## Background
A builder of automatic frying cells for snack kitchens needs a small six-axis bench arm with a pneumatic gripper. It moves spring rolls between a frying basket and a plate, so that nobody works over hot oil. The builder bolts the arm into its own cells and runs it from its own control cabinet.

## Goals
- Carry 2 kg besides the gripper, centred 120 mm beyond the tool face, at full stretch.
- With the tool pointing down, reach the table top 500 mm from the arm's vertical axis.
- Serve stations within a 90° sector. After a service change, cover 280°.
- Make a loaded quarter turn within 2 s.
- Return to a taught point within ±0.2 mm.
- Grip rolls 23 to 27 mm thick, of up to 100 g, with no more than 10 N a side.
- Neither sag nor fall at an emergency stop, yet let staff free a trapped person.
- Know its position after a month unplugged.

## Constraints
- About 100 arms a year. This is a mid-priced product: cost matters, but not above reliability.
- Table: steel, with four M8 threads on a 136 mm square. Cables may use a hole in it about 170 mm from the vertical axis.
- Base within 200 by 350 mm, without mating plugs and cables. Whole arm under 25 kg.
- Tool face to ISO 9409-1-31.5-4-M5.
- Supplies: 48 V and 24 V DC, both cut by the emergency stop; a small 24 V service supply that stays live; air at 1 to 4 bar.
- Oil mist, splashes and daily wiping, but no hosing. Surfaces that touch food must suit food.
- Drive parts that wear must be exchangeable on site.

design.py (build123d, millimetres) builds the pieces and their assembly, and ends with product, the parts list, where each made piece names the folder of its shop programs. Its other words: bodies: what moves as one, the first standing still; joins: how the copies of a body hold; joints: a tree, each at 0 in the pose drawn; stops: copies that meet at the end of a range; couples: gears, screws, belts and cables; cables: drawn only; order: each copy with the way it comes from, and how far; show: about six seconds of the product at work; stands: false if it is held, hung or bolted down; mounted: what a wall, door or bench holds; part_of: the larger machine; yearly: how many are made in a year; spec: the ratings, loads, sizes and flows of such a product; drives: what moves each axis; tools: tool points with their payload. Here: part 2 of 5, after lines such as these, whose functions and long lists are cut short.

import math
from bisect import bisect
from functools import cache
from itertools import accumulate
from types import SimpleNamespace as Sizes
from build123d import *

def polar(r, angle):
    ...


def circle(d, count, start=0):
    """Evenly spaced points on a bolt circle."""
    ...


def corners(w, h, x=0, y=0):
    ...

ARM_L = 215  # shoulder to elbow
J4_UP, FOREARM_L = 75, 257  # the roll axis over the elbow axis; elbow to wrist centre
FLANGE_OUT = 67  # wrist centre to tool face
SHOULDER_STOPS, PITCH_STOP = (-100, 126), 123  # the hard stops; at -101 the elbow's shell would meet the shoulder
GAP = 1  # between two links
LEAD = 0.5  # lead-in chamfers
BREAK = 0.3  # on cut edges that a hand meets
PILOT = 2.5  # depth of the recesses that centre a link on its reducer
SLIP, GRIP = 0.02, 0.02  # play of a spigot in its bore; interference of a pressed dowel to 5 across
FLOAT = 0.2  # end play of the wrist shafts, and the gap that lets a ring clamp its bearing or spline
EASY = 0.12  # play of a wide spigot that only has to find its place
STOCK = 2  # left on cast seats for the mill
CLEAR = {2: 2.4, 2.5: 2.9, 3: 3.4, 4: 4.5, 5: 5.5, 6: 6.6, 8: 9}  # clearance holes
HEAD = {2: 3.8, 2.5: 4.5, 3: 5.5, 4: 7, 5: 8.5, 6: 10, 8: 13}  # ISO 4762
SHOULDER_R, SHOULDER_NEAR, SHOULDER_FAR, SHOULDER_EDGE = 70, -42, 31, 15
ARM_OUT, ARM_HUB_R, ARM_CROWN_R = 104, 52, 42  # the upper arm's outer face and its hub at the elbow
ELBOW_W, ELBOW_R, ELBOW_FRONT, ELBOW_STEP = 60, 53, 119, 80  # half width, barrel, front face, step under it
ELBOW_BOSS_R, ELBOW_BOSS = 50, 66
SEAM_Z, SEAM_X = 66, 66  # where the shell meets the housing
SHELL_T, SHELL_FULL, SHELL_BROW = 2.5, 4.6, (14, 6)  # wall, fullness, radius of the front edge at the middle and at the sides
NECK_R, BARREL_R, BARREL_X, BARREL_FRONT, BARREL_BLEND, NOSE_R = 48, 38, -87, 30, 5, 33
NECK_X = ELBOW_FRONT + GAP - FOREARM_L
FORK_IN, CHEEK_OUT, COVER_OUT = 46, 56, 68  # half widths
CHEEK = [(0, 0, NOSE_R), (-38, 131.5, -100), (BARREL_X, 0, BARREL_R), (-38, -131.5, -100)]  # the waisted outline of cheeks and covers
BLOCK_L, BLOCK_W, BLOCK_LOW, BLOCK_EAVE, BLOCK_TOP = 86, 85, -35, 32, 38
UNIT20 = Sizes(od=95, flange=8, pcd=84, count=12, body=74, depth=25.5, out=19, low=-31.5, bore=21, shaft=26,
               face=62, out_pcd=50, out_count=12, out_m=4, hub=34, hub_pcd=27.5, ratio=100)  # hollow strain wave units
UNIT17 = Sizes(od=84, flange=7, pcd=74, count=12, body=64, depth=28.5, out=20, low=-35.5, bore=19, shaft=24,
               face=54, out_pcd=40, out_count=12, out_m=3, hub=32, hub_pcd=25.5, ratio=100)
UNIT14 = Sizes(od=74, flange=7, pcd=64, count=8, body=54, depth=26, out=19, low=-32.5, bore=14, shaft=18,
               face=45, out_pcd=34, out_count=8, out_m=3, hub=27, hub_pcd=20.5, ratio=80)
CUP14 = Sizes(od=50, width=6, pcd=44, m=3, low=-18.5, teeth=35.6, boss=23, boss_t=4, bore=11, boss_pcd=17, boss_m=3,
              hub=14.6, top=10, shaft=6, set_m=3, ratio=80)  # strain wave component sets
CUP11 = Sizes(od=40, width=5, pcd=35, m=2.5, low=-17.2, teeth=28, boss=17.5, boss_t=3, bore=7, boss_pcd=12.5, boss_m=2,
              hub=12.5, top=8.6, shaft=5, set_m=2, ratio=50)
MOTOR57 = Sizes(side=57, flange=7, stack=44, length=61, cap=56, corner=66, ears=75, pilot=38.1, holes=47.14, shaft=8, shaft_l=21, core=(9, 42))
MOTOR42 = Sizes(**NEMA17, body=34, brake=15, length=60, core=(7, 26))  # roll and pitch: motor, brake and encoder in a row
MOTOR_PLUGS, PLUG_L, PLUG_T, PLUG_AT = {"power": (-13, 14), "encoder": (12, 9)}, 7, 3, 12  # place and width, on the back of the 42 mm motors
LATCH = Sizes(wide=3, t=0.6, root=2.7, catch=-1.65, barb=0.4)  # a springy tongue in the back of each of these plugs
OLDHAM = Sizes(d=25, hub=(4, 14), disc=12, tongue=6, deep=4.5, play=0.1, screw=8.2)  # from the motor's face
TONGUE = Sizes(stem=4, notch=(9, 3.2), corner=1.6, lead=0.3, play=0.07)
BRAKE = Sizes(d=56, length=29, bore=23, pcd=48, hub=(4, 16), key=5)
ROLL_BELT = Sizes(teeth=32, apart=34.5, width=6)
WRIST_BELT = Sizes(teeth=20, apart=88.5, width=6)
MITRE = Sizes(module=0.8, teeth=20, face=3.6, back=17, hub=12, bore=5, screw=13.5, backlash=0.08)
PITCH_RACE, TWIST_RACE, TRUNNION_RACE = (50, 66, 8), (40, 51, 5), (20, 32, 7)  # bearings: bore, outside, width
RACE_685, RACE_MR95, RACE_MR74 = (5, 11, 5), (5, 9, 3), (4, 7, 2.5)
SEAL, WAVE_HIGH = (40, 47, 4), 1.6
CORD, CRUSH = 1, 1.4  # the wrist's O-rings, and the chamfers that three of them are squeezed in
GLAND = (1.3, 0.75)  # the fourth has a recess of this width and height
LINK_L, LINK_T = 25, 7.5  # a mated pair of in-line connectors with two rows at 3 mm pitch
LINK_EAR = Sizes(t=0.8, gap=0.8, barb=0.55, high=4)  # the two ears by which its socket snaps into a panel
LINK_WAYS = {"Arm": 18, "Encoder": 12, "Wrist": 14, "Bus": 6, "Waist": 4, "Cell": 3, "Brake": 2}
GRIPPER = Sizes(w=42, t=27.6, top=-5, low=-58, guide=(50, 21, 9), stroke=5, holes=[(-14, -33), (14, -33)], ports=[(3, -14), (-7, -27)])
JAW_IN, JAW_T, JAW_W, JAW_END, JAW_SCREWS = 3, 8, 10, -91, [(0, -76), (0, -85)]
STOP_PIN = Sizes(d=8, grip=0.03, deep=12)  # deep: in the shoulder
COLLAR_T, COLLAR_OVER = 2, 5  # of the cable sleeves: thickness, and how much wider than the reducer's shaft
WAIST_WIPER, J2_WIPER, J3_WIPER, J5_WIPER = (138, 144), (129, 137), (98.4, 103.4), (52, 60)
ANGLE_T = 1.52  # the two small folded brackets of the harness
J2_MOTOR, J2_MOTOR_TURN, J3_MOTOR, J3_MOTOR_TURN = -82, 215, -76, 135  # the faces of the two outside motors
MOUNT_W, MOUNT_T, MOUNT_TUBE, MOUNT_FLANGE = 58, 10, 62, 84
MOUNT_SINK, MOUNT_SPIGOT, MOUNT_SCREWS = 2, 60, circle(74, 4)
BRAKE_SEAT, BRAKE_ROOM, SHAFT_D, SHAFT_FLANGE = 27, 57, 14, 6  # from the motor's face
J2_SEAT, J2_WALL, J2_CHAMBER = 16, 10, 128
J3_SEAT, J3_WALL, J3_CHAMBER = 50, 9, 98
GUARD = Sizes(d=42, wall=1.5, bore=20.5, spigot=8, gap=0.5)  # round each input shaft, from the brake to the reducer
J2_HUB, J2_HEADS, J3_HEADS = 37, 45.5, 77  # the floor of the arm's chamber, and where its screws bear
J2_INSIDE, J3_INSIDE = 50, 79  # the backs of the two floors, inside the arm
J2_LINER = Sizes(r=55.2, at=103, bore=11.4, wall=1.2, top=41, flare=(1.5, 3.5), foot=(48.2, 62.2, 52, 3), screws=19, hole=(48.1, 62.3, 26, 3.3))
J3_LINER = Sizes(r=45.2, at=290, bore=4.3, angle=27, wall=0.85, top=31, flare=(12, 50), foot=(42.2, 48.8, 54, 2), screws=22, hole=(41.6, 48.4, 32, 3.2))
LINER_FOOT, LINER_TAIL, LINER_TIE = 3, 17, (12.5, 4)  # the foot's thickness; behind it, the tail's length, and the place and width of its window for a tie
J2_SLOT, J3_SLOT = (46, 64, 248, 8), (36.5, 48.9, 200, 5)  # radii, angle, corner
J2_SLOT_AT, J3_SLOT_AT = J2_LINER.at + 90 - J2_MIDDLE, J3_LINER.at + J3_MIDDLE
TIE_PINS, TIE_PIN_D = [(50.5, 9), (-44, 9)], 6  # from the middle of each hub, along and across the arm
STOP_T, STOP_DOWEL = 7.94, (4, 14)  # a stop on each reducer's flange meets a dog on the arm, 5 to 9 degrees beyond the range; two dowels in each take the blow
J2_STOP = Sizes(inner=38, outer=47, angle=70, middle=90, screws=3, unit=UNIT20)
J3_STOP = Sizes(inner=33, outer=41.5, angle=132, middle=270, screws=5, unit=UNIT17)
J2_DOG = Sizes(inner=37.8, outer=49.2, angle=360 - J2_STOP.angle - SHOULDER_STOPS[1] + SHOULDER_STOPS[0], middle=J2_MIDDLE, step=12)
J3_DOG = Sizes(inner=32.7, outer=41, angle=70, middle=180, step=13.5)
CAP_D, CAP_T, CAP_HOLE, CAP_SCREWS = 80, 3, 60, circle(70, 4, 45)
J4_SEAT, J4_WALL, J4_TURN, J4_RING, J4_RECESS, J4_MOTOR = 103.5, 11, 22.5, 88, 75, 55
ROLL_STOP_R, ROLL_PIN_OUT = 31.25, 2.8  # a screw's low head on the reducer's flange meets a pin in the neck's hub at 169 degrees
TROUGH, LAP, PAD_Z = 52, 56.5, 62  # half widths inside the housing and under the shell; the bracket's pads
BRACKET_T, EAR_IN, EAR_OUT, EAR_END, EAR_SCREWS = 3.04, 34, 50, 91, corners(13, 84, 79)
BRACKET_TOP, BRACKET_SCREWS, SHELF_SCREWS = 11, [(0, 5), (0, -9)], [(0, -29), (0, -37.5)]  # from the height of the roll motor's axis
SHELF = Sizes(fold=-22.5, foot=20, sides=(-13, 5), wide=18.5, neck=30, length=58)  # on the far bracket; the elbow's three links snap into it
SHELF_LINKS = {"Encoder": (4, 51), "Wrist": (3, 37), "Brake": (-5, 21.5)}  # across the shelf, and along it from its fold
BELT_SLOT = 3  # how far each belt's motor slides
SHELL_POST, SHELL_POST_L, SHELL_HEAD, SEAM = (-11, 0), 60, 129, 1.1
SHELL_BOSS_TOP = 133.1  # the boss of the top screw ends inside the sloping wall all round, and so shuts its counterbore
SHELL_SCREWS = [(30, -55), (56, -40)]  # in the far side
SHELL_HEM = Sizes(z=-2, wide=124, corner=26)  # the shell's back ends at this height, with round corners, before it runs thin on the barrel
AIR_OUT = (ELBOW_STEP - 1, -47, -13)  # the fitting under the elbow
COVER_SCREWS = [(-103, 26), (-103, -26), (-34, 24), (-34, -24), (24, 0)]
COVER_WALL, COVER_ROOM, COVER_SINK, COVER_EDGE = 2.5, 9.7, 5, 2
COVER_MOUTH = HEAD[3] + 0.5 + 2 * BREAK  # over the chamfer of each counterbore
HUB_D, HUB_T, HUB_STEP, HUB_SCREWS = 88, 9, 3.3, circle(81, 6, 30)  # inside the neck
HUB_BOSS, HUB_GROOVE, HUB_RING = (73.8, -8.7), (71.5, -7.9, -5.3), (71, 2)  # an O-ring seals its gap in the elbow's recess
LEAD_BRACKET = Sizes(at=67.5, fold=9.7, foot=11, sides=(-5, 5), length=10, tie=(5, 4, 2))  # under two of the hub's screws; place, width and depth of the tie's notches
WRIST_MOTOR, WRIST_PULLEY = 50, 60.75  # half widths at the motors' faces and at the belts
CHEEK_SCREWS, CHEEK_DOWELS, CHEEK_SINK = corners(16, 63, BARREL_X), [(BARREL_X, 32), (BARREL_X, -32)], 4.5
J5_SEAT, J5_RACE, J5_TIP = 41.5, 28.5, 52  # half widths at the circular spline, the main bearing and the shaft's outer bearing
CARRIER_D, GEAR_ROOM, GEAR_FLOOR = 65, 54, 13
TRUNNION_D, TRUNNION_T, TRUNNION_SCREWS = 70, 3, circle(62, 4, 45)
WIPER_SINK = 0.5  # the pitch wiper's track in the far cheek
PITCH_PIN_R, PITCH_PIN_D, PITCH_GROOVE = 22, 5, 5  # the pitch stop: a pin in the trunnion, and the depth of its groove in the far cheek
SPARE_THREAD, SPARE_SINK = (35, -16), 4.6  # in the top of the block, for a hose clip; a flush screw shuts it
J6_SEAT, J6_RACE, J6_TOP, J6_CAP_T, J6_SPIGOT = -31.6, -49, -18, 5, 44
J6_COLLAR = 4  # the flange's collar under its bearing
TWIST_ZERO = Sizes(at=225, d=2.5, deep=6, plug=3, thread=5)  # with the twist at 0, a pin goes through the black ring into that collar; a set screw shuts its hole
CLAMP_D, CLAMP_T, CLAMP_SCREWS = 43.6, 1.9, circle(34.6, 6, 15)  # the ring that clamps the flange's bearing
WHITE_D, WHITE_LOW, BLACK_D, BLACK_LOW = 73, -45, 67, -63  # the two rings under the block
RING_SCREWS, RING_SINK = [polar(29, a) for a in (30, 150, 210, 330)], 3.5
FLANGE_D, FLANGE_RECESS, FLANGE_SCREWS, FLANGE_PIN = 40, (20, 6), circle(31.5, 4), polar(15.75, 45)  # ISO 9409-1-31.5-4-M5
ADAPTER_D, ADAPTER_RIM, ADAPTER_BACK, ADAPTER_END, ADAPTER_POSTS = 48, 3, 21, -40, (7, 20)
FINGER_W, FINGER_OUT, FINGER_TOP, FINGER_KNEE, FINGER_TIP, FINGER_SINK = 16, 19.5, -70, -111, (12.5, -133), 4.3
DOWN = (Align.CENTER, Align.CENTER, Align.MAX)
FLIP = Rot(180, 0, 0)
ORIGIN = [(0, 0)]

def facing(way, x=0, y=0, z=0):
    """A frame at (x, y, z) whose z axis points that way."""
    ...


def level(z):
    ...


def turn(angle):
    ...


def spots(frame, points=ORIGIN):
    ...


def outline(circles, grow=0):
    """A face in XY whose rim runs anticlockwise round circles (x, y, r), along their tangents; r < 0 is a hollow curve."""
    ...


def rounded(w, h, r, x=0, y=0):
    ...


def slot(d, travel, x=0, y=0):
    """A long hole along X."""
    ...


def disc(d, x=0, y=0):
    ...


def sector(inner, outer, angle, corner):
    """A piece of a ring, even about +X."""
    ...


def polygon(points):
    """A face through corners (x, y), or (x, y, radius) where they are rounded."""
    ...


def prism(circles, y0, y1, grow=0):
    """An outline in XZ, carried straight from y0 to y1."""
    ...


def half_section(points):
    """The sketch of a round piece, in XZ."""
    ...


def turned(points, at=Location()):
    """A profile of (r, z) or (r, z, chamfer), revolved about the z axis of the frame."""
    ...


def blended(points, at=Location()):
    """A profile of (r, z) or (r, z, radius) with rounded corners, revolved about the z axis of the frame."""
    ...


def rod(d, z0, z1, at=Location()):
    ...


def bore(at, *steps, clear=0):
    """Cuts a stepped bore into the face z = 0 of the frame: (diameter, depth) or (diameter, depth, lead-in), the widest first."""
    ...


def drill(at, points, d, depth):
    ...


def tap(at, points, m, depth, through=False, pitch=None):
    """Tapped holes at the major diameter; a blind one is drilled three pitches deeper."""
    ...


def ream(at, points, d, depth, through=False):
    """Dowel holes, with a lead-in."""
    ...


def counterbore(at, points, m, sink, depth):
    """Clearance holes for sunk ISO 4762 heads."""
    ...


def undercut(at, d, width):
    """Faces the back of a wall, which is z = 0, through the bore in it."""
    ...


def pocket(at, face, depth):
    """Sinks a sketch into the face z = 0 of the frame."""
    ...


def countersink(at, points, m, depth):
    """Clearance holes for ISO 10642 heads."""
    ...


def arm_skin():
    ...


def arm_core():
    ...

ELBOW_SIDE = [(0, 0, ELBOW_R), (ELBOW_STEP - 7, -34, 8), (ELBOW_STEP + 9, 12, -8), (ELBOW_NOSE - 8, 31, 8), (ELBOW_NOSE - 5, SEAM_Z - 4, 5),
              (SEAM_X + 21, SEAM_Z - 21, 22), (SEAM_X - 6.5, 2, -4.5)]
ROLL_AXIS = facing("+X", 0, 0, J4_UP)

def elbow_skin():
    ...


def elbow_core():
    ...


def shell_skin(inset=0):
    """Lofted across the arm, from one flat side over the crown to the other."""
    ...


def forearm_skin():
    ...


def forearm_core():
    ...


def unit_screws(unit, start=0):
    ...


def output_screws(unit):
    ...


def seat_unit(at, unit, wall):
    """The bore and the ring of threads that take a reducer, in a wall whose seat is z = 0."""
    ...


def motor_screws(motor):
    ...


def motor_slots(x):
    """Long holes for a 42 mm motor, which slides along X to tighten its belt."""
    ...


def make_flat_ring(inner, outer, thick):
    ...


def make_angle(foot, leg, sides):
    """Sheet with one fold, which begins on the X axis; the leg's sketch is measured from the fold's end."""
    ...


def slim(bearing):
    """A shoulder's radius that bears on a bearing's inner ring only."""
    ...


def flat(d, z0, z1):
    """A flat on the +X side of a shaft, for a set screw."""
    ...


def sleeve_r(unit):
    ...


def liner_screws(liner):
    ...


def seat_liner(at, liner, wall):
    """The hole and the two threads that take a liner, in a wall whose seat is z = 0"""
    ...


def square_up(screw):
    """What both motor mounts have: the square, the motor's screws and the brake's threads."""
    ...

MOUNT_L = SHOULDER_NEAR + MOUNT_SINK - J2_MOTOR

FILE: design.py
def make_shoulder_mount():
    """The black section between the shoulder and its motor, which is at z = 0; it houses the brake."""
    pilot, flange, tube, spigot, room = MOTOR57.pilot / 2 + SLIP / 2, MOUNT_FLANGE / 2, MOUNT_TUBE / 2, (MOUNT_SPIGOT - EASY) / 2, BRAKE_ROOM / 2
    with BuildPart() as mount:
        revolve(half_section([(pilot, 0, 0.3), (MOTOR57.ears / 2, 0), (MOTOR57.ears / 2, MOUNT_T), (tube, MOUNT_T), (tube, MOUNT_L - MOUNT_T), (flange, MOUNT_L - MOUNT_T, 1),
                              (flange, MOUNT_L, LEAD), (spigot, MOUNT_L), (spigot, MOUNT_L + 3, LEAD), (room, MOUNT_L + 3, 0.3), (room, BRAKE_SEAT), (pilot, BRAKE_SEAT, 0.3)]), Axis.Z)
        square_up(lambda at, points: tap(at, points, 4, MOUNT_T, through=True))
        counterbore(level(MOUNT_L - MOUNT_T) * FLIP, MOUNT_SCREWS, 4, 4.3, MOUNT_T)
    return mount.part


def make_elbow_mount():
    """The black square between the elbow and its motor, which is at z = 0; its spigot carries the brake."""
    pilot, spigot = MOTOR57.pilot / 2 + SLIP / 2, (BRAKE_ROOM - EASY) / 2
    with BuildPart() as mount:
        revolve(half_section([(pilot, 0, 0.3), (MOTOR57.ears / 2, 0), (MOTOR57.ears / 2, MOUNT_T), (spigot, MOUNT_T), (spigot, BRAKE_SEAT, LEAD), (pilot, BRAKE_SEAT, 0.3)]), Axis.Z)
        square_up(lambda at, points: drill(at, points, CLEAR[4], MOUNT_T))
    return mount.part


KEY_AT, KEY_L = BRAKE_SEAT + sum(BRAKE.hub) / 2, BRAKE.hub[1] - BRAKE.hub[0]
TONGUE_ROOT = OLDHAM.hub[1] + OLDHAM.disc + 2 * OLDHAM.play


def tongue_side():
    r, stem, tip, (wide, deep) = (OLDHAM.d - 0.5) / 2, SHAFT_D / 2, TONGUE_ROOT - OLDHAM.deep, TONGUE.notch
    right = [(wide / 2, tip + deep, TONGUE.corner), (wide / 2, tip), (r, tip), (r, TONGUE_ROOT), (stem, TONGUE_ROOT, TONGUE.corner), (stem, TONGUE_ROOT + TONGUE.stem)]
    return polygon([*right, *((-x, *rest) for x, *rest in right[::-1])])


TONGUE_SEAT = TONGUE_ROOT - OLDHAM.deep + TONGUE.notch[1]  # where its screw bears


def make_tongue():
    """As wide as the coupling's disc, which so bears 3.6 N m against a peak of 1.2. It is screwed into the shaft's slot once the brake is on.
    Its flanks are ground; their play in the disc is 0.2 minutes of arc at the joint"""
    with BuildPart() as tongue:
        extrude(Plane.XZ * tongue_side(), (OLDHAM.tongue - TONGUE.play) / 2, both=True)
        chamfer(tongue.edges().group_by(Axis.Z)[0].filter_by(Axis.X), TONGUE.lead)
        chamfer(tongue.edges().group_by(Axis.Z)[-1].filter_by(Axis.X), LEAD)
        drill(level(TONGUE_SEAT) * FLIP, ORIGIN, CLEAR[3], TONGUE_ROOT + TONGUE.stem - TONGUE_SEAT)
    return tongue.part


def make_input_shaft(unit, length):
    """From the slot for the coupling's tongue, through the brake's hub, to a reducer's input end at z = length"""
    r, hub, rim, back = (SHAFT_D - SLIP) / 2, unit.hub / 2 + SLIP / 2, unit.hub / 2 + 1.5, length - SHAFT_FLANGE
    with BuildPart() as shaft:
        revolve(half_section([(0, TONGUE_ROOT), (r, TONGUE_ROOT, LEAD), (r, back), (rim, back, 0.3), (rim, length + PILOT, 0.3), (hub, length + PILOT, 0.3), (hub, length), (0, length)]), Axis.Z)
        pocket(level(TONGUE_ROOT) * FLIP, slot(OLDHAM.tongue, SHAFT_D), TONGUE.stem)
        tap(level(TONGUE_ROOT + TONGUE.stem) * FLIP, ORIGIN, 3, 7.5)
        drill(level(length), circle(unit.hub_pcd, 6), CLEAR[3], SHAFT_FLANGE)
        pocket(facing("+X", SHAFT_D / 2, 0, KEY_AT + 1) * turn(90), slot(BRAKE.key, KEY_L - BRAKE.key), 3)  # DIN 6885 A 5 x 5
    return shaft.part


J2_SHAFT_L, J3_SHAFT_L = J2_SEAT + UNIT20.low - J2_MOTOR, J3_SEAT + UNIT17.low - J3_MOTOR


def make_shoulder_shaft():
    return make_input_shaft(UNIT20, J2_SHAFT_L)


def make_elbow_shaft():
    return make_input_shaft(UNIT17, J3_SHAFT_L)


BRAKE_BACK = BRAKE_SEAT + BRAKE.length


def make_guard(unit, shaft_l):
    """Keeps the harness off an input shaft and its flange; it is bonded into the brake's bore, whose back is z = 0"""
    r, inner, spigot, end = GUARD.d / 2, GUARD.bore / 2, (BRAKE.bore - EASY) / 2, shaft_l - unit.low - unit.depth - GUARD.gap - BRAKE_BACK
    with BuildPart() as guard:
        revolve(half_section([(inner, -GUARD.spigot, 0.3), (spigot, -GUARD.spigot, LEAD), (spigot, 0), (r, 0, LEAD), (r, end, 0.3), (r - GUARD.wall, end, LEAD),
                              (r - GUARD.wall, GUARD.wall), (inner, GUARD.wall, 0.3)]), Axis.Z)
    return guard.part


def make_shoulder_guard():
    return make_guard(UNIT20, J2_SHAFT_L)


def make_elbow_guard():
    return make_guard(UNIT17, J3_SHAFT_L)


def stop_screws(stop):
    return [polar(stop.unit.pcd / 2, (k - (stop.screws - 1) / 2) * 360 / stop.unit.count) for k in range(stop.screws)]


def stop_dowels(stop, middle=0):
    """Halfway between the middle screw and its neighbours."""
    return [polar(stop.unit.pcd / 2, middle + side * 180 / stop.unit.count) for side in (1, -1)]


def make_stop(stop):
    """Dowelled to a reducer's flange, and held by longer screws"""
    with BuildPart() as arc:
        extrude(sector(stop.inner, stop.outer, stop.angle, 1), STOP_T, dir=(0, 0, 1))
        drill(level(STOP_T), stop_screws(stop), CLEAR[3], STOP_T)
        ream(level(STOP_T), stop_dowels(stop), STOP_DOWEL[0] - GRIP, STOP_T, through=True)
    return arc.part


def make_shoulder_stop():
    return make_stop(J2_STOP)


def make_elbow_stop():
    return make_stop(J3_STOP)


def dog_screws(dog):
    return [polar((dog.inner + dog.outer) / 2, k * dog.step) for k in (-2, 0, 2)]


def dog_dowels(dog):
    return [polar((dog.inner + dog.outer) / 2, k * dog.step) for k in (-1, 1)]


def make_dog(dog):
    """Dowelled and screwed to the floor of the arm's chamber, which is z = 0"""
    with BuildPart() as block:
        extrude(sector(dog.inner, dog.outer, dog.angle, 1), STOP_T, dir=(0, 0, 1))
        countersink(level(STOP_T), dog_screws(dog), 3, STOP_T)
        ream(level(STOP_T), dog_dowels(dog), STOP_DOWEL[0] - GRIP, STOP_T, through=True)
    return block.part


def make_shoulder_dog():
    return make_dog(J2_DOG)


def make_elbow_dog():
    return make_dog(J3_DOG)


def make_shoulder_liner():
    """A round tube with a flared mouth, whose foot lies on z = 0. The harness is tied in the window of its tail before it is pushed home"""
    liner, (window, wide) = J2_LINER, LINER_TIE
    r, outer, (flare, long), axis = liner.bore / 2, liner.bore / 2 + liner.wall, liner.flare, Pos(liner.r)
    with BuildPart() as tube:
        extrude(sector(*liner.foot), LINER_FOOT, dir=(0, 0, 1))
        drill(level(LINER_FOOT), [(liner.r, 0)], liner.bore, LINER_FOOT)
        add(blended([(r, -LINER_TAIL, 0.5), (outer, -LINER_TAIL, 0.5), (outer, liner.top - long, 10), (outer + flare, liner.top, 0.3), (r + flare, liner.top, 0.7), (r, liner.top - long, 12)], axis))
        pocket(axis * level(wide / 2 - window), Pos(0, outer - 2.5) * Face.make_rect(3 * outer, 2 * outer), wide)
        drill(level(LINER_FOOT), liner_screws(liner), CLEAR[3], LINER_FOOT)
    return tube.part


def flat_way(wall=0, flare=0):
    """Across the elbow's liner, in which five lines lie side by side; it flares inward, and half as much at each end."""
    liner = J3_LINER
    half, ends = liner.bore / 2 + wall, math.degrees((2 * wall + flare) / liner.r)
    return sector(liner.r - half - flare, liner.r + half, liner.angle + ends, half - 0.3)


def make_elbow_liner():
    """A flat tube that passes between the reducer's flange and the chamber's wall; its foot lies on z = 0"""
    liner, (window, wide) = J3_LINER, LINER_TIE
    radius, sweep = liner.flare
    start = liner.top - radius * math.sin(math.radians(sweep))

    def flared(wall):
        """The mouth's sections, on an arc."""
        turns = [math.radians(sweep * k / 3) for k in range(4)]
        return [level(start + radius * math.sin(a)) * flat_way(wall, radius * (1 - math.cos(a)) + wall * (1 / math.cos(a) - 1)) for a in turns]

    with BuildPart() as tube:
        extrude(sector(*liner.foot), LINER_FOOT, dir=(0, 0, 1))
        extrude(level(start) * flat_way(liner.wall), start + LINER_TAIL, dir=(0, 0, -1))
        loft(flared(liner.wall))
        loft(flared(0), mode=Mode.SUBTRACT)
        pocket(level(start), flat_way(), start + LINER_TAIL)
        pocket(level(wide / 2 - window), sector(liner.r, liner.r + liner.bore, 2 * liner.angle, 1), wide)
        drill(level(LINER_FOOT), liner_screws(liner), CLEAR[3], LINER_FOOT)
    return tube.part


def make_upper_arm():
    hubs = [(0, UNIT20, J2_SEAT, SHOULDER_FAR + GAP, J2_HUB, J2_INSIDE, J2_HEADS, J2_CHAMBER, J2_SLOT, J2_SLOT_AT, J2_DOG),
            (ARM_L, UNIT17, J3_SEAT, ELBOW_W + GAP, J3_SEAT + UNIT17.out, J3_INSIDE, J3_HEADS, J3_CHAMBER, J3_SLOT, J3_SLOT_AT, J3_DOG)]
    with BuildPart() as arm:
        add(arm_skin())
        add(arm_core(), mode=Mode.SUBTRACT)
        split(bisect_by=Plane.XZ.offset(-ARM_OUT))
        for (x, unit, seat, rim, floor, back, heads, chamber, way, way_at, dog), pin in zip(hubs, TIE_PINS):
            def inward(y):
                return facing("+Y", x, y) * FLIP
            face, ring, thick, deep = seat + unit.out, unit.face + 9, back - floor, 9
            bore(inward(rim), (chamber, face - PILOT - rim))
            pocket(inward(face - PILOT), disc(chamber) - disc(ring), floor - face + PILOT)
            bore(inward(face - PILOT), (unit.face + SLIP, PILOT, LEAD))
            drill(inward(face), output_screws(unit), CLEAR[unit.out_m], back - face)
            tap(inward(floor) * turn(dog.middle), dog_screws(dog), 3, deep, through=thick <= deep)
            ream(inward(floor) * turn(dog.middle), dog_dowels(dog), STOP_DOWEL[0] + SLIP, deep, through=thick <= deep)
            ream(inward(floor), [pin], TIE_PIN_D - STOP_PIN.grip, thick + 1, through=True)
            pocket(inward(floor) * turn(-way_at), sector(*way), thick + 4)
            bore(facing("+Y", x, ARM_OUT), (CAP_HOLE, 7, LEAD))
            bore(facing("+Y", x, back), (unit.out_pcd + HEAD[unit.out_m] + 2, back - heads))
            tap(facing("+Y", x, ARM_OUT), CAP_SCREWS, 3, 8, through=True)
    return arm.part


def make_arm_cap():
    r, spigot = CAP_D / 2, CAP_HOLE / 2 - 0.1
    with BuildPart() as cap:
        revolve(half_section([(0, CAP_T), (r, CAP_T, 1), (r, 0), (spigot, 0), (spigot, -2, LEAD), (0, -2)]), Axis.Z)
        countersink(level(CAP_T), CAP_SCREWS, 3, CAP_T)
    return cap.part


# ---------------------------------------------------------------- Elbow
SHELL_SIDE_FACE = facing("+Y", 0, ELBOW_W)
J4_HEADS = J4_SEAT - J4_WALL + 1.6


def make_elbow():
    near = facing("+Y", 0, -ELBOW_BOSS) * turn(J3_MOTOR_TURN) * FLIP
    with BuildPart() as elbow:
        add(elbow_skin())
        add(elbow_core(), mode=Mode.SUBTRACT)
        split(bisect_by=Plane.XZ.offset(-ELBOW_W))
        chamfer(elbow.faces().sort_by(Axis.Y)[-1].outer_wire().edges(), BREAK)
        bore(facing("+Y", 0, ELBOW_W), (J3_CHAMBER, ELBOW_W - J3_SEAT))
        seat_unit(facing("+Y", 0, J3_SEAT), UNIT17, J3_WALL)
        seat_liner(facing("+Y", 0, J3_SEAT), J3_LINER, J3_WALL)
        tap(facing("+Y", 0, LAP), SHELL_SCREWS, 3, LAP - TROUGH + 0.5, through=True)
        bore(near, (BRAKE_ROOM, ELBOW_BOSS - TROUGH + 1, LEAD))
        tap(near, motor_screws(MOTOR57), 4, 9.5)
        bore(ROLL_AXIS * level(ELBOW_FRONT), (J4_RECESS, ELBOW_FRONT - J4_SEAT, 1))
        bore(ROLL_AXIS * level(J4_SEAT), (UNIT14.body, J4_WALL + 1, LEAD))
        undercut(ROLL_AXIS * level(J4_HEADS), UNIT14.pcd + 7, 3)  # the screws' heads bear behind the wall
        drill(ROLL_AXIS * level(J4_SEAT), unit_screws(UNIT14, J4_TURN), CLEAR[3], J4_WALL)
        drill(facing("-X", -ELBOW_R, 0, J4_UP), unit_screws(UNIT14, J4_TURN)[1:3], 7, ELBOW_R + 5)  # for a straight key to the lowest two
        bore(facing("+X", *AIR_OUT) * level(3), (14, 3))
        tap(facing("+X", *AIR_OUT), ORIGIN, 8, 7, through=True, pitch=0.75)
        for way in (1, -1):  # the bracket's pads
            pocket(level(PAD_Z + STOCK), rounded(34, 22, 4.1, EAR_END - 15.8, way * (EAR_OUT - 9.5)), STOCK)
        tap(level(PAD_Z), EAR_SCREWS, 3, 8.5)
        bore(Pos(*SHELL_POST, PAD_Z + STOCK), (22, STOCK), clear=1)
        tap(level(PAD_Z), [SHELL_POST], 3, 7.5)
    return elbow.part


BRACKET_EAR = PAD_Z - J4_UP - ROLL_BELT.apart  # the underside of the ears, from the motor's axis
BRACKET_BEND = BRACKET_EAR + 2 * BRACKET_T  # where the web runs into the bend
EAR_W, EAR_AT = EAR_OUT - EAR_IN, (EAR_IN + EAR_OUT) / 2


def bracket_web(foot=BRACKET_BEND):
    return corners(EAR_W, BRACKET_TOP - foot, 0, (BRACKET_TOP + foot) / 2)


def make_bracket():
    """One of the two angles that the roll motor's plate slides on, at z = 0"""
    t, end = BRACKET_T, EAR_END - J4_MOTOR - BRACKET_T
    with BuildPart() as bracket:
        with BuildSketch():
            Polygon(*bracket_web(), align=None)
        extrude(amount=t)
        with BuildSketch(Plane.YZ.offset(-EAR_W / 2)):
            with BuildLine():
                CenterArc((BRACKET_BEND, 2 * t), 2 * t, -90, -90)
                Polyline((BRACKET_EAR, 2 * t), (BRACKET_EAR, end), (BRACKET_EAR + t, end), (BRACKET_EAR + t, 2 * t))
                CenterArc((BRACKET_BEND, 2 * t), t, 180, 90)
                Line((BRACKET_BEND, t), (BRACKET_BEND, 0))
            make_face()
        extrude(amount=EAR_W, dir=(1, 0, 0))
        drill(facing("+Y", 0, BRACKET_EAR + t), [(0, J4_MOTOR + t - x) for x, y in EAR_SCREWS if y > 0], CLEAR[3], t)
        tap(level(t), BRACKET_SCREWS + SHELF_SCREWS, 4, t, through=True)
    return bracket.part


def link_w(name):
    return 1.5 * LINK_WAYS[name] + 1


def shelf_flats():
    """The foot, the leg and the width of the fold."""
    (left, right), ears = SHELF.sides, 2 * (LINK_EAR.gap + LINK_EAR.t + 0.1)
    foot = polygon([(left, 0), (left, -SHELF.foot, 2), (right, -SHELF.foot, 2), (right, 0)])
    leg = polygon([(left, 0), (right, 0), (right, SHELF.neck - 2, 3), (SHELF.wide, SHELF.neck, 2), (SHELF.wide, SHELF.length, 2), (left, SHELF.length, 2)])
    windows = [Pos(*at) * Face.make_rect(link_w(name) + ears, LINK_T + 0.3) for name, at in SHELF_LINKS.items()]
    return foot - [disc(CLEAR[4], x, y - SHELF.fold) for x, y in SHELF_SCREWS], leg - windows, SHELF.sides


def make_link_shelf():
    return make_angle(*shelf_flats())


def roll_plate_screws():
    return [(side * EAR_AT + x, y) for side in (1, -1) for x, y in BRACKET_SCREWS]


def make_roll_plate():
    """Carries the roll motor, whose face is z = 0. It slides up to tighten the belt, and is locked from behind, beside the motor"""
    half, low = MOTOR42.side / 2, BRACKET_SCREWS[1][1] - 4
    right = [(half - 3, 3 - half, 3), (EAR_OUT - 4, low, 4), (EAR_OUT - 4, BRACKET_TOP - 2, 4), (half - 3, half - 3, 3)]
    with BuildPart() as plate:
        with BuildSketch():
            add(outline([*right, *((-x, y, r) for x, y, r in right[::-1])]))
            add(disc(UNIT14.hub + 5, 0, -ROLL_BELT.apart), mode=Mode.SUBTRACT)  # clear of the screws of the reducer's pulley
            add([disc(MOTOR42.pilot + 0.3), *(disc(CLEAR[3], *p) for p in motor_screws(MOTOR42))], mode=Mode.SUBTRACT)
            add([Pos(*p) * turn(90) * slot(CLEAR[4], BELT_SLOT) for p in roll_plate_screws()], mode=Mode.SUBTRACT)
        extrude(amount=BRACKET_T)
    return plate.part


@cache
def shell_wall():
    """The whole wall, before the housing's outline is taken out of it."""
    with BuildPart() as wall:
        add(shell_skin())
        split(bisect_by=Plane.XY.offset(-6))
        add(shell_skin(SHELL_T), mode=Mode.SUBTRACT)
        add(Solid.make_box(60, 140, 66, Plane((SEAM_X + 12, -70, -10))), mode=Mode.SUBTRACT)
    return wall.part


def housing_room(half):
    """The housing's side and its roll ring, each with the seam round it. At the back and the front the seam is wider, so that the shell ends in a blunt edge."""
    notch, hem, (nose_x, nose_z, nose_r) = J4_RING / 2 + SEAM, SHELL_HEM, ELBOW_SIDE[4]
    with BuildPart() as room:
        with BuildSketch(Plane.YZ.shift_origin((0, 0, hem.z))):
            Rectangle(2 * half, 2 * hem.corner)
            RectangleRounded(hem.wide, 3 * hem.corner, hem.corner, align=(Align.CENTER, Align.MIN), mode=Mode.SUBTRACT)
        extrude(amount=-ELBOW_R - hem.corner)
        add(prism(ELBOW_SIDE, -half, half, SEAM))
        with Locations((nose_x + nose_r, 0, nose_z + nose_r + SEAM)):
            Box(2 * nose_r, 2 * half, 2 * nose_r, align=DOWN)
        extrude(ROLL_AXIS * level(J4_SEAT) * outline([(0, 0, notch), (0, -20, notch)]), 20, dir=(1, 0, 0))
    return room.part


def make_seam_bead():
    """White sealant fills the seam between shell and housing, a little below their sides."""
    with BuildPart() as bead:
        add(shell_wall())
        add(housing_room(ELBOW_W - 0.4), mode=Mode.INTERSECT)
        add([elbow_skin(), rod(J3_CHAMBER, 0, ELBOW_W, facing("+Y")), rod(J4_RING - 2, J4_SEAT, ELBOW_FRONT + GAP, ROLL_AXIS)], mode=Mode.SUBTRACT)
    return bead.part


def make_shell():
    post = Pos(*SHELL_POST)
    with BuildPart() as shell:
        add(shell_wall())
        add(housing_room(ELBOW_BOSS), mode=Mode.SUBTRACT)
        add(rod(10, PAD_Z + SHELL_POST_L, SHELL_BOSS_TOP, post))  # the boss of the top screw
        counterbore(post * level(SHELL_HEAD + 8), ORIGIN, 3, 8, SHELL_HEAD + 8 - PAD_Z - SHELL_POST_L)
        add([rod(10, LAP - ELBOW_W, -1, at) for at in spots(SHELL_SIDE_FACE, SHELL_SCREWS)])
        countersink(SHELL_SIDE_FACE, SHELL_SCREWS, 3, ELBOW_W - LAP)
    return shell.part


# ---------------------------------------------------------------- Forearm
NEAR_CHEEK, FAR_CHEEK = facing("-Y", 0, -CHEEK_OUT), facing("+Y", 0, CHEEK_OUT)
CHEEK_T = CHEEK_OUT - FORK_IN


def spline_screws(cup):
    return circle(cup.pcd, 6, 30)


def motor_seat():
    return rounded(MOTOR42.side + 3 + BELT_SLOT, MOTOR42.side + 3, 9.6, -WRIST_BELT.apart)


def make_neck_hub():
    """Joins the roll reducer's output, at z = 0, to the neck"""
    way = sleeve_r(UNIT14) + 0.1
    r, face, collar, top = (HUB_D - SLIP) / 2, UNIT14.face / 2 + SLIP / 2, (UNIT14.shaft + COLLAR_OVER) / 2 + 0.1, HUB_T - PILOT
    (boss, back), room, (root, *groove) = HUB_BOSS, UNIT14.body / 2 + 0.5, HUB_GROOVE
    with BuildPart() as hub:
        revolve(half_section([(way, top, 0.3), (r, top, LEAD), (r, HUB_STEP - PILOT, 0.3), (boss / 2, HUB_STEP - PILOT), (boss / 2, back, 0.3), (room, back, 0.3), (room, -PILOT),
                              (face, -PILOT, LEAD), (face, 0), (collar, 0, 0.3), (collar, COLLAR_T), (way, COLLAR_T, 0.3)]), Axis.Z)
        add(rod(HUB_D, *groove) - rod(root, *groove), mode=Mode.SUBTRACT)
        ream(level(top), [polar(ROLL_STOP_R, 270)], 5 - GRIP, top - back, through=True)
        drill(level(top), output_screws(UNIT14), CLEAR[3], top)
        drill(level(top), HUB_SCREWS, CLEAR[3], HUB_T - HUB_STEP)
    return hub.part

def lead_bracket_flats():
    """The foot, the leg and the width of the fold."""
    size, (left, right), (tie, wide, deep) = LEAD_BRACKET, LEAD_BRACKET.sides, LEAD_BRACKET.tie
    out, apart = polar(UNIT14.out_pcd / 2, 180 / UNIT14.out_count)
    half, relief = apart + 4.5, -ANGLE_T
    foot = polygon([(left, 0), (left, relief, 0.6), (-half, relief, 2), (-half, -size.foot, 2), (half, -size.foot, 2), (half, relief, 2), (right, relief, 0.6), (right, 0)])
    leg = polygon([(left, 0), (right, 0), (right, size.length, 1.5), (left, size.length, 1.5)])
    notches = [rounded(2 * deep, wide, 1, x, tie) for x in size.sides]
    return foot - [disc(CLEAR[3], side * apart, size.fold - out) for side in (1, -1)], leg - notches, size.sides


def make_lead_bracket():
    """The wrist's leads are tied to it where they leave the roll sleeve, so that no twist or pull reaches their plugs"""
    return make_angle(*lead_bracket_flats())


def make_forearm():
    neck, inside = facing("-X", NECK_X), facing("+Y", 0, -FORK_IN)
    with BuildPart() as forearm:
        add(forearm_skin())
        add(forearm_core(), mode=Mode.SUBTRACT)
        bore(neck, (HUB_D, HUB_T, LEAD))
        tap(neck * level(-HUB_T), HUB_SCREWS, 3, 7.5)
        bore(inside * level(STOCK), (2 * NOSE_R + 2, STOCK))
        pocket(inside, motor_seat(), WRIST_MOTOR - FORK_IN)
        bore(inside, (CUP14.od, J5_SEAT + CUP14.width - FORK_IN, 0.3), (CUP14.teeth + 1.4, 2.2), (CUP14.hub + 2.4, J5_TIP - FORK_IN),
             (RACE_MR95[1], J5_TIP + RACE_MR95[2] - FORK_IN, 0.3), (7.5, CHEEK_T))
        tap(facing("+Y", 0, FORK_IN), CHEEK_SCREWS, 3, 8)
        ream(facing("+Y", 0, FORK_IN), CHEEK_DOWELS, 3 - GRIP, 6)
        for face in motor_slots(-WRIST_BELT.apart):
            pocket(NEAR_CHEEK, face, CHEEK_OUT - WRIST_MOTOR)
        counterbore(NEAR_CHEEK, spline_screws(CUP14), 3, CHEEK_SINK, CHEEK_T - 1.5)
        tap(NEAR_CHEEK, COVER_SCREWS, 3, 5.75)
    return forearm.part


def pitch_groove():
    """Its ends stop the trunnion's pin"""
    r = PITCH_PIN_D / 2
    return sector(PITCH_PIN_R - r - 0.5, PITCH_PIN_R + r + 0.5, 2 * (PITCH_STOP + math.degrees(math.asin(r / PITCH_PIN_R))), r)


def make_far_cheek():
    """Closes the fork; its outer face is z = 0."""
    inside, seat = level(-CHEEK_T) * FLIP, TRUNNION_RACE[2] + WAVE_HIGH
    with BuildPart() as cheek:
        extrude(outline(CHEEK), CHEEK_T, dir=(0, 0, -1))
        pocket(inside, motor_seat(), WRIST_MOTOR - FORK_IN)
        bore(inside, (J5_WIPER[1] + 1, WIPER_SINK), (TRUNNION_RACE[1], seat, LEAD), (26, CHEEK_T))
        ream(inside, CHEEK_DOWELS, 3 + SLIP, 5)
        pocket(inside * turn(180), pitch_groove(), PITCH_GROOVE)
        for face in motor_slots(-WRIST_BELT.apart):
            pocket(Location(), face, CHEEK_OUT - WRIST_MOTOR)
        counterbore(Location(), CHEEK_SCREWS, 3, CHEEK_SINK, CHEEK_T)
        tap(Location(), COVER_SCREWS, 3, CHEEK_T, through=True)
    return cheek.part


def cover_room():
    """Inside the rim, and round a boss for each screw"""
    with BuildSketch() as room:
        add(outline(CHEEK, -COVER_WALL))
        for x, y in COVER_SCREWS:
            centre = Vector(BARREL_X if x < BARREL_X else min(x, 0))
            out = Vector(x, y) + (Vector(x, y) - centre).normalized() * 15
            add(outline([(x, y, 5), (out.X, out.Y, 5)]), mode=Mode.SUBTRACT)
        offset(amount=-3.3)
        offset(amount=3.3)
    return room.face()


def make_cover():
    with BuildPart() as cover:
        extrude(outline(CHEEK), COVER_OUT - CHEEK_OUT, dir=(0, 0, 1))
        fillet(cover.edges().group_by(Axis.Z)[-1], COVER_EDGE)
        chamfer(cover.edges().group_by(Axis.Z)[0], BREAK)
        pocket(FLIP, cover_room(), COVER_ROOM)
        counterbore(level(COVER_OUT - CHEEK_OUT), COVER_SCREWS, 3, COVER_SINK, COVER_OUT - CHEEK_OUT)
        with Locations(spots(level(COVER_OUT - CHEEK_OUT), COVER_SCREWS)):
            Cone(0, COVER_MOUTH / 2, COVER_MOUTH / 2, align=DOWN, mode=Mode.SUBTRACT)
    return cover.part


# ---------------------------------------------------------------- Wrist
def boss_screws(cup):
    return circle(cup.boss_pcd, 6)


J5_BOSS = J5_SEAT + CUP14.low  # the half width at which the pitch reducer's cup drives the block


def make_pitch_carrier():
    """The dark ring beside the block: it holds the block's main bearing, and clamps the circular spline, at z = 0; its own rim stays clear of the cheek."""
    r, spigot, inner, cheek, end = CARRIER_D / 2, PITCH_RACE[0] / 2, CUP14.teeth / 2 + 0.7, FORK_IN - J5_SEAT - FLOAT, J5_RACE - J5_SEAT
    step = end + PITCH_RACE[2]
    with BuildPart() as carrier:
        revolve(half_section([(inner, 0, 0.3), (CUP14.od / 2 + SLIP / 2, 0), (CUP14.od / 2 + SLIP / 2, cheek, CRUSH - FLOAT), (r, cheek, LEAD), (r, step + 0.6, LEAD),
                              (slim(PITCH_RACE) + 1, step + 0.6), (slim(PITCH_RACE) + 1, step), (spigot, step), (spigot, end, LEAD), (inner, end, 0.3)]), Axis.Z)
        tap(Location(), spline_screws(CUP14), 3, 7.5)
    return carrier.part


def make_pitch_shaft():
    """From the pitch belt's pulley to the wave generator; z is the distance from the middle of the block"""
    thin, thick, end = RACE_685[0] / 2 - SLIP / 4, CUP14.shaft / 2 - SLIP / 4, WRIST_PULLEY + 4.25
    with BuildPart() as shaft:
        revolve(half_section([(0, end), (thin, end, 0.3), (thin, J5_TIP - FLOAT), (thick, J5_TIP - FLOAT), (thick, J5_BOSS), (thin, J5_BOSS), (thin, J5_BOSS - RACE_685[2] + 0.5, 0.3),
                              (0, J5_BOSS - RACE_685[2] + 0.5)]), Axis.Z)
        flat(2 * thin, WRIST_PULLEY - 2.5, WRIST_PULLEY + 2.5)
        flat(2 * thick, J5_SEAT + CUP14.top - 5.5, J5_SEAT + CUP14.top - 0.5)
    return shaft.part


def block_side():
    with BuildSketch() as side:
        with BuildLine():
            Polyline((BLOCK_L / 2, BLOCK_EAVE), (BLOCK_L / 2, BLOCK_LOW), (-BLOCK_L / 2, BLOCK_LOW), (-BLOCK_L / 2, BLOCK_EAVE))
            ThreePointArc((-BLOCK_L / 2, BLOCK_EAVE), (0, BLOCK_TOP), (BLOCK_L / 2, BLOCK_EAVE))
        make_face()
        fillet(side.vertices(), 3)
    return side.face()


def make_block():
    half = BLOCK_W / 2
    near, far, under = facing("-Y", 0, -half), facing("+Y", 0, half), facing("-Z", 0, 0, BLOCK_LOW)
    with BuildPart() as block:
        extrude(Plane.XZ * block_side(), half, both=True)
        chamfer(block.edges().group_by(Axis.Y)[0] + block.edges().group_by(Axis.Y)[-1], LEAD)
        bore(near, (PITCH_RACE[1], half - J5_RACE, LEAD), (PITCH_RACE[1] - 5, half - J5_RACE + 1), (CUP14.teeth + 2.4, half - J5_BOSS - 1),
             (CUP14.boss + SLIP, half - J5_BOSS, 0.3), (RACE_685[1], half - J5_BOSS + RACE_685[2], 0.3), (9, half - GEAR_FLOOR + 1))
        tap(facing("-Y", 0, -J5_BOSS), boss_screws(CUP14), 3, 7)
        bore(far, (GEAR_ROOM, half + GEAR_FLOOR, CRUSH))
        tap(far, TRUNNION_SCREWS, 3, 8.5)
        bore(under, (J6_SPIGOT, -MITRE.back + 1 - BLOCK_LOW, CRUSH))
        tap(under, RING_SCREWS, 3, 7)
        tap(level(BLOCK_TOP), [SPARE_THREAD], 5, SPARE_SINK + 7.5)
    return block.part


TRUNNION_END = FORK_IN + TRUNNION_RACE[2]


def make_trunnion():
    """The block's far journal, which also carries the cross shaft; z is the distance from the middle of the block"""
    half, inner, journal, spigot, nose = BLOCK_W / 2, RACE_685[1] / 2, TRUNNION_RACE[0] / 2, (GEAR_ROOM - SLIP) / 2, MITRE.back + 1
    with BuildPart() as trunnion:
        revolve(half_section([(inner, TRUNNION_END, 0.2), (journal, TRUNNION_END, LEAD), (journal, FORK_IN), (slim(TRUNNION_RACE) + 0.5, FORK_IN),
                              (slim(TRUNNION_RACE) + 0.5, half + TRUNNION_T), (TRUNNION_D / 2, half + TRUNNION_T, LEAD), (TRUNNION_D / 2, half, 0.3), (spigot, half),
                              (spigot, half - PILOT, LEAD), (9, half - PILOT), (9, nose, LEAD), (inner, nose, 0.2)]), Axis.Z)
        countersink(level(half + TRUNNION_T), TRUNNION_SCREWS, 3, TRUNNION_T)
        ream(level(half + TRUNNION_T), [(0, -PITCH_PIN_R)], PITCH_PIN_D - GRIP, TRUNNION_T + PILOT, through=True)
    return trunnion.part


def make_cross_shaft():
    """From the twist belt's pulley to the first mitre gear"""
    r, collar, end, tip = RACE_685[0] / 2 - SLIP / 4, slim(RACE_685), WRIST_PULLEY + 4.25, MITRE.back - 10
    with BuildPart() as shaft:
        revolve(half_section([(0, end), (r, end, 0.3), (r, WRIST_PULLEY - 4.25), (collar, WRIST_PULLEY - 4.25), (collar, TRUNNION_END + 1), (r, TRUNNION_END + 1),
                              (r, tip, 0.3), (0, tip)]), Axis.Z)
        flat(2 * r, WRIST_PULLEY - 2.5, WRIST_PULLEY + 2.5)
        flat(2 * r, MITRE.screw - 2.5, MITRE.screw + 2.5)
    return shaft.part


J6_BOSS = J6_SEAT + CUP11.low  # where the twist reducer's cup drives the flange


def make_twist_shaft():
    """From the second mitre gear to the wave generator"""
    r, pilot, collar, under, hub = RACE_MR95[0] / 2 - SLIP / 4, RACE_MR74[0] / 2 - SLIP / 4, slim(RACE_MR95), J6_TOP - RACE_MR95[2], J6_SEAT + CUP11.top
    with BuildPart() as shaft:
        revolve(half_section([(0, 10 - MITRE.back), (r, 10 - MITRE.back, 0.3), (r, under), (collar, under), (collar, hub), (r, hub), (r, J6_BOSS), (pilot, J6_BOSS),
                              (pilot, J6_BOSS - RACE_MR74[2], 0.3), (0, J6_BOSS - RACE_MR74[2])]), Axis.Z)
        flat(2 * r, -MITRE.screw - 2.5, -MITRE.screw + 2.5)
        flat(2 * r, hub - 5.5, hub - 0.5)
    return shaft.part


J6_CAP = J6_SEAT + CUP11.width


def make_twist_cap():
    """Clamps the twist reducer's circular spline; its lip holds the input bearing down"""
    r, seat, top, lip, room = CUP11.od / 2, RACE_MR95[1] / 2, -MITRE.back, J6_TOP + FLOAT, J6_SEAT + CUP11.top + 0.7
    with BuildPart() as cap:
        revolve(half_section([(seat - 0.6, top), (8, top, LEAD), (8, J6_CAP + J6_CAP_T), (r, J6_CAP + J6_CAP_T, 0.3), (r, J6_CAP, 0.3), (CUP11.teeth / 2 + 0.5, J6_CAP),
                              (CUP11.teeth / 2 + 0.5, J6_CAP + 0.7), (CUP11.hub / 2 + 0.75, J6_CAP + 0.7), (CUP11.hub / 2 + 0.75, room), (seat, room, 0.3),
                              (seat, lip), (seat - 0.6, lip)]), Axis.Z)
        drill(level(J6_CAP + J6_CAP_T), spline_screws(CUP11), CLEAR[2.5], J6_CAP_T)
    return cap.part


def make_twist_carrier():
    """The white ring under the block; the recess in its spigot centres the twist reducer's circular spline and the cap."""
    r, upper, lower, inner = WHITE_D / 2, (J6_SPIGOT - SLIP) / 2, (TWIST_RACE[1] - SLIP) / 2, CUP11.teeth / 2 + 0.7
    recess, top, room = (CUP11.od + SLIP) / 2, J6_CAP + 3, J6_RACE + CLAMP_T + 2.6
    with BuildPart() as carrier:
        revolve(half_section([(inner, J6_SEAT, 0.3), (recess, J6_SEAT), (recess, top, LEAD), (upper, top, LEAD), (upper, BLOCK_LOW), (r, BLOCK_LOW, LEAD), (r, WHITE_LOW, 1),
                              (lower, WHITE_LOW), (lower, J6_RACE, 0.3), (lower - 2.2, J6_RACE), (lower - 2.2, room), (inner, room, 0.3)]), Axis.Z)
        tap(level(J6_SEAT), spline_screws(CUP11), 2.5, 7.5)
        drill(level(BLOCK_LOW), RING_SCREWS, CLEAR[3], BLOCK_LOW - WHITE_LOW)
    return carrier.part


def twist_zero(r):
    """The frame of the twist's zero hole, so far from the axis."""
    return turn(TWIST_ZERO.at) * facing("+X", r, 0, J6_RACE - TWIST_RACE[2] - J6_COLLAR / 2)


def make_bearing_housing():
    """The black ring: it holds the flange's seal, centres on the white ring's spigot, and clamps the flange's bearing against it."""
    r, race, seal, floor = BLACK_D / 2, TWIST_RACE[1] / 2, SEAL[1] / 2, J6_RACE - TWIST_RACE[2]
    top, gland, low = WHITE_LOW - FLOAT, race + GLAND[0], WHITE_LOW - GLAND[1]
    with BuildPart() as housing:
        revolve(half_section([(race, low, 0.3), (gland, low), (gland, top), (r, top, 0.3), (r, BLACK_LOW, LEAD), (seal, BLACK_LOW, LEAD), (seal, floor), (race, floor)]), Axis.Z)
        counterbore(level(BLACK_LOW) * FLIP, RING_SCREWS, 3, RING_SINK, WHITE_LOW - BLACK_LOW)
        tap(twist_zero(r), ORIGIN, TWIST_ZERO.plug, TWIST_ZERO.thread)
        ream(twist_zero(r), ORIGIN, TWIST_ZERO.d, r - seal + 0.5, through=True)
    return housing.part


def make_clamp_ring():
    """Presses the inner ring of the flange's bearing onto the flange's collar"""
    with BuildPart() as ring:
        add(make_flat_ring(CUP11.teeth + 1.4, CLAMP_D, CLAMP_T))
        drill(level(CLAMP_T), CLAMP_SCREWS, CLEAR[2], CLAMP_T)
    return ring.part


def make_flange():
    """The tool face is z = 0, and stands 4 out of the black ring; the bearing's seat is shorter than the bearing"""
    r, (recess, deep), boss, top = FLANGE_D / 2, FLANGE_RECESS, J6_BOSS + FLANGE_OUT, J6_RACE + FLANGE_OUT - FLOAT
    cup, seat, pilot, collar = CUP11.boss / 2 + 2, CUP11.boss / 2 + SLIP / 2, RACE_MR74[1] / 2, J6_RACE + FLANGE_OUT - TWIST_RACE[2]
    with BuildPart() as flange:
        revolve(half_section([(0, deep), (recess / 2 + SLIP / 2, deep), (recess / 2 + SLIP / 2, 0, LEAD), (r, 0, LEAD), (r, collar - J6_COLLAR), (CLAMP_D / 2, collar - J6_COLLAR, 0.3),
                              (CLAMP_D / 2, collar), (r, collar), (r, top, 0.3), (cup, top), (cup, boss + 1, 0.3), (seat, boss + 1, 0.2), (seat, boss), (pilot, boss, 0.2),
                              (pilot, boss - RACE_MR74[2]), (pilot - 0.6, boss - RACE_MR74[2]), (pilot - 0.6, boss - RACE_MR74[2] - 1), (0, boss - RACE_MR74[2] - 1)]), Axis.Z)
        tap(level(top), CLAMP_SCREWS, 2, 4.6)
        tap(FLIP, FLANGE_SCREWS, 5, 8)
        ream(FLIP, [(FLANGE_PIN[0], -FLANGE_PIN[1])], 5, 7)
        tap(level(boss), boss_screws(CUP11), 2, 4.5)
        ream(level(FLANGE_OUT) * twist_zero(CLAMP_D / 2), ORIGIN, TWIST_ZERO.d, TWIST_ZERO.deep)
    return flange.part


# ---------------------------------------------------------------- Tool
def adapter_plan():
    post = ADAPTER_POSTS[1] - 2
    return outline([(0, 0, ADAPTER_D / 2), (post, ADAPTER_BACK - 2, 2), (0, 0, ADAPTER_D / 2), (-post, ADAPTER_BACK - 2, 2)])


def adapter_posts():
    inner, outer = ADAPTER_POSTS
    return [Pos(way * (inner + outer) / 2, (GRIPPER.t / 2 + ADAPTER_BACK) / 2) * rounded(outer - inner, ADAPTER_BACK - GRIPPER.t / 2, 2) for way in (1, -1)]


def make_adapter():
    """The bright disc over the gripper: its rim centres on the flange, and two posts hold the gripper from behind."""
    with BuildPart() as adapter:
        extrude(level(ADAPTER_RIM) * adapter_plan(), ADAPTER_RIM - GRIPPER.top, dir=(0, 0, -1))
        for post in adapter_posts():
            extrude(level(GRIPPER.top) * post, GRIPPER.top - ADAPTER_END, dir=(0, 0, -1))
        bore(level(ADAPTER_RIM), (FLANGE_D + SLIP, ADAPTER_RIM, LEAD))
        countersink(level(GRIPPER.top) * FLIP, FLANGE_SCREWS, 5, -GRIPPER.top)
        ream(Location(), [FLANGE_PIN], 5 - GRIP, -GRIPPER.top, through=True)
        drill(facing("-Y", 0, GRIPPER.t / 2), GRIPPER.holes, CLEAR[4], ADAPTER_BACK - GRIPPER.t / 2)
    return adapter.part


def finger_side():
    (tip, end), heel = FINGER_TIP, FINGER_OUT - 4.5
    return polygon([(JAW_IN, FINGER_TOP), (JAW_IN, FINGER_KNEE), (heel, FINGER_KNEE, 3.3), (tip, end, 0.8), (tip + 2.5, end, 0.8), (FINGER_OUT, FINGER_KNEE), (FINGER_OUT, FINGER_TOP)])


FINGER_BACK = facing("+X", FINGER_OUT)


def make_finger():
    with BuildPart() as finger:
        extrude(Plane.XZ * finger_side(), FINGER_W / 2, both=True)
        pocket(facing("+X", JAW_IN) * FLIP, rounded(JAW_W + 0.06, 36, 3.3, 0, -JAW_END - 14), JAW_T)  # fits over the jaw
        counterbore(FINGER_BACK, JAW_SCREWS, 4, FINGER_SINK, FINGER_OUT - JAW_IN - JAW_T)
    return finger.part


# ---------------------------------------------------------------- Bought parts
def hexagon(across, z0, z1):
    return Solid.extrude(Face(Wire.make_polygon([(*p, z0) for p in circle(across / math.cos(math.pi / 6), 6)])), (0, 0, z1 - z0))


ROLL_STOP = polar(ROLL_STOP_R, 90 - J4_TURN)


def make_unit_housing(unit, holes, stop_holes, stop_d):
    """Its flange is ordered with the holes for the joint's stop."""
    body, top = unit.body / 2, unit.out - 3
    with BuildPart() as housing:
        revolve(half_section([(unit.shaft / 2 + 0.45, -unit.depth), (body, -unit.depth, 0.8), (body, 0), (unit.od / 2, 0, 0.3), (unit.od / 2, unit.flange, 0.3),
                              (body, unit.flange), (body, top, 0.8), (unit.face / 2 + 0.45, top), (unit.face / 2 + 0.45, 2), (unit.shaft / 2 + 0.45, 2)]), Axis.Z)
        drill(level(unit.flange), unit_screws(unit), holes, unit.flange)
        drill(level(unit.flange), stop_holes, stop_d, unit.flange)
    return housing.part


def make_unit_output(unit):
    inner = unit.shaft / 2 + 0.45
    with BuildPart() as output:
        revolve(half_section([(inner, 2.3), (unit.face / 2, 2.3), (unit.face / 2, unit.out, LEAD), (inner, unit.out)]), Axis.Z)
        drill(level(unit.out), output_screws(unit), unit.out_m, 2 * unit.out_m)
    return output.part


def make_unit_input(unit):
    with BuildPart() as shaft:
        revolve(half_section([(unit.bore / 2, unit.low), (unit.hub / 2, unit.low, LEAD), (unit.hub / 2, -unit.depth - 0.4), (unit.shaft / 2, -unit.depth - 0.4),
                              (unit.shaft / 2, unit.out - 1, LEAD), (unit.bore / 2, unit.out - 1, LEAD)]), Axis.Z)
        drill(level(unit.low) * FLIP, circle(unit.hub_pcd, 6), 3, 5)
    return shaft.part


def make_circular_spline(cup):
    with BuildPart() as ring:
        revolve(half_section([(cup.teeth / 2, 0), (cup.od / 2, 0, 0.4), (cup.od / 2, cup.width, 0.4), (cup.teeth / 2, cup.width)]), Axis.Z)
        drill(level(cup.width), spline_screws(cup), CLEAR[cup.m], cup.width)
    return ring.part


def make_flexspline(cup):
    r, t, boss, floor = cup.teeth / 2 - 0.1, 0.5, cup.boss / 2, cup.low + 2
    with BuildPart() as spline:
        revolve(half_section([(cup.bore / 2, cup.low), (boss, cup.low, 0.3), (boss, floor), (r, floor, 1.5), (r, cup.width), (r - t, cup.width), (r - t, floor + t, 1.2),
                              (boss, floor + t), (boss, cup.low + cup.boss_t), (cup.bore / 2, cup.low + cup.boss_t)]), Axis.Z)
        drill(level(cup.low + cup.boss_t), boss_screws(cup), CLEAR[cup.boss_m], cup.boss_t)
    return spline.part


def make_wave_generator(cup):
    r, top = cup.teeth / 2 - 0.7, cup.width - 0.3
    with BuildPart() as plug:
        revolve(half_section([(cup.shaft / 2, 0.3, 0.2), (r, 0.3, 0.3), (r, top), (r - 1.2, top), (r - 1.2, top - 1), (r - 3.2, top - 1), (r - 3.2, top), (cup.hub / 2, top),
                              (cup.hub / 2, cup.top), (cup.shaft / 2, cup.top, 0.2)]), Axis.Z)
        drill(facing("+X", cup.hub / 2, 0, cup.top - 2), ORIGIN, cup.set_m, cup.hub / 2)
    return plug.part


def rotor_profile(motor, grow=0):
    """The shaft, and the armature behind the motor's face at z = 0."""
    r, core, (front, back) = motor.shaft / 2 + grow, 0.27 * motor.side + grow, motor.core
    return [(0, -back - grow), (core, -back - grow), (core, grow - front), (r, grow - front), (r, motor.shaft_l, 0.4), (0, motor.shaft_l)]


def make_rotor(motor):
    with BuildPart() as rotor:
        revolve(half_section(rotor_profile(motor)), Axis.Z)
        flat(motor.shaft, 3.5, motor.shaft_l)
    return rotor.part


def make_motor57():
    m = MOTOR57
    with BuildPart() as case:
        with BuildSketch():
            Rectangle(m.side, m.side)
            Circle(m.ears / 2, mode=Mode.INTERSECT)
        extrude(amount=-m.flange)
        with BuildSketch(Plane.XY.offset(-m.flange)):
            Rectangle(m.side - 0.6, m.side - 0.6)
            Circle(m.corner / 2, mode=Mode.INTERSECT)
            with Locations(motor_screws(m)):
                Circle(4.2, mode=Mode.SUBTRACT)
        extrude(amount=m.flange - m.stack)
        revolve(half_section([(0, -m.stack), (m.cap / 2 - 0.6, -m.stack), (m.cap / 2 - 0.6, -m.stack - 0.8), (m.cap / 2, -m.stack - 0.8), (m.cap / 2, -m.length, 1.5),
                              (0, -m.length)]), Axis.Z)
        add(rod(m.pilot, 0, 1.6))
        add(rod(11, m.cap / 2 - 2, m.cap / 2 + 3, facing("-Y", 0, 0, -m.stack - 8)))  # where the leads leave
        add([blended([(0, -1), (2.3, -1), (2.3, 1.6, 1), (0, 1.6)], turn(a) * facing("+X", m.cap / 2, 0, 6 - m.length)) for a in (30, 150)])  # the cap's screws
        add(turned(rotor_profile(m, 0.2)), mode=Mode.SUBTRACT)
        drill(Location(), motor_screws(m), CLEAR[4], m.flange)
    return case.part


def make_motor42(m):
    """Motor, brake and encoder; the two keyed sockets on its back open toward -Y."""
    with BuildPart() as case:
        with BuildSketch() as square:
            Rectangle(m.side, m.side)
            Circle(m.corner / 2, mode=Mode.INTERSECT)
        extrude(amount=-m.body)
        extrude(level(-m.body - m.brake) * square.face(), m.length - m.body - m.brake, dir=(0, 0, -1))
        chamfer(case.edges().group_by(Axis.Z)[0], 1)
        add(rod(m.side - 3, -m.body - m.brake - 1, 1 - m.body))
        add(rod(m.pilot, 0, 2))
        for x, width in MOTOR_PLUGS.values():
            with Locations((x, PLUG_AT + 1, -m.length)):
                Box(width + 2, PLUG_L, PLUG_T + 1, align=DOWN)
            extrude(Pos(x, PLUG_AT, -m.length - 0.25) * plug_face(width + 0.1, PLUG_T + 0.1), PLUG_L / 2, both=True, mode=Mode.SUBTRACT)
            with Locations((x, PLUG_AT + LATCH.catch + 0.75, -m.length - PLUG_T)):  # the window for the plug's latch
                Box(LATCH.wide + 0.4, 1.6, 1, align=DOWN, mode=Mode.SUBTRACT)
        add(turned(rotor_profile(m, 0.2)), mode=Mode.SUBTRACT)
        drill(Location(), motor_screws(m), 3, 4.5)
    return case.part


def plug_face(width, thick):
    """One corner is cut away, as the plug's key."""
    half = width / 2
    return Plane.XZ * polygon([(half, 0), (-half, 0), (-half, -thick), (half - 1, -thick), (half, 1 - thick)])


def make_motor_plug(width):
    """Its latch is pressed in with a fingernail to draw it."""
    rear, back = -PLUG_L / 2, -PLUG_T
    with BuildPart() as plug:
        extrude(plug_face(width, PLUG_T), PLUG_L / 2, both=True)
        with Locations((0, (rear + LATCH.root) / 2, back + LATCH.t)):
            Box(LATCH.wide + 0.8, LATCH.root - rear, 2 * LATCH.t, mode=Mode.SUBTRACT)
        with BuildSketch(Plane.YZ):
            Polygon((rear, back), (LATCH.catch, back), (LATCH.catch, back - LATCH.barb), (LATCH.catch + 1.4, back), (LATCH.root, back), (LATCH.root, back + LATCH.t),
                    (rear, back + LATCH.t), align=None)
        extrude(amount=LATCH.wide / 2, both=True)
    return plug.part


def make_link(name, ears=False):
    """An in-line plug in its socket, along X, with its latch on top. With ears it snaps into a panel, whose face is x = 0."""
    wide = link_w(name)
    inner, outer, root, catch = wide / 2 + LINK_EAR.gap, wide / 2 + LINK_EAR.gap + LINK_EAR.t, 1.5 - LINK_L / 2, -ANGLE_T - 0.1
    with BuildPart() as link:
        with Locations((-LINK_L / 6, 0, 0)):
            Box(2 * LINK_L / 3, wide, LINK_T)
        Box(LINK_L, wide - 1, LINK_T - 1)
        with Locations((LINK_L / 5, 0, LINK_T / 2 + 0.4)):
            Box(LINK_L / 2.5, 2.4, 2.4)
        if ears:
            with Locations((0.5, 0, 0)):
                Box(1, 2 * outer + 2, LINK_T)
            with BuildSketch():
                Polygon((root, 0), (root, outer), (catch - 3.5, outer), (catch, outer + LINK_EAR.barb), (catch, outer), (-0.3, outer), (-0.3, inner), (root + 1.5, inner),
                        (root + 1.5, 0), align=None)
                mirror(about=Plane.XZ)
            extrude(amount=LINK_EAR.high / 2, both=True)
    return link.part
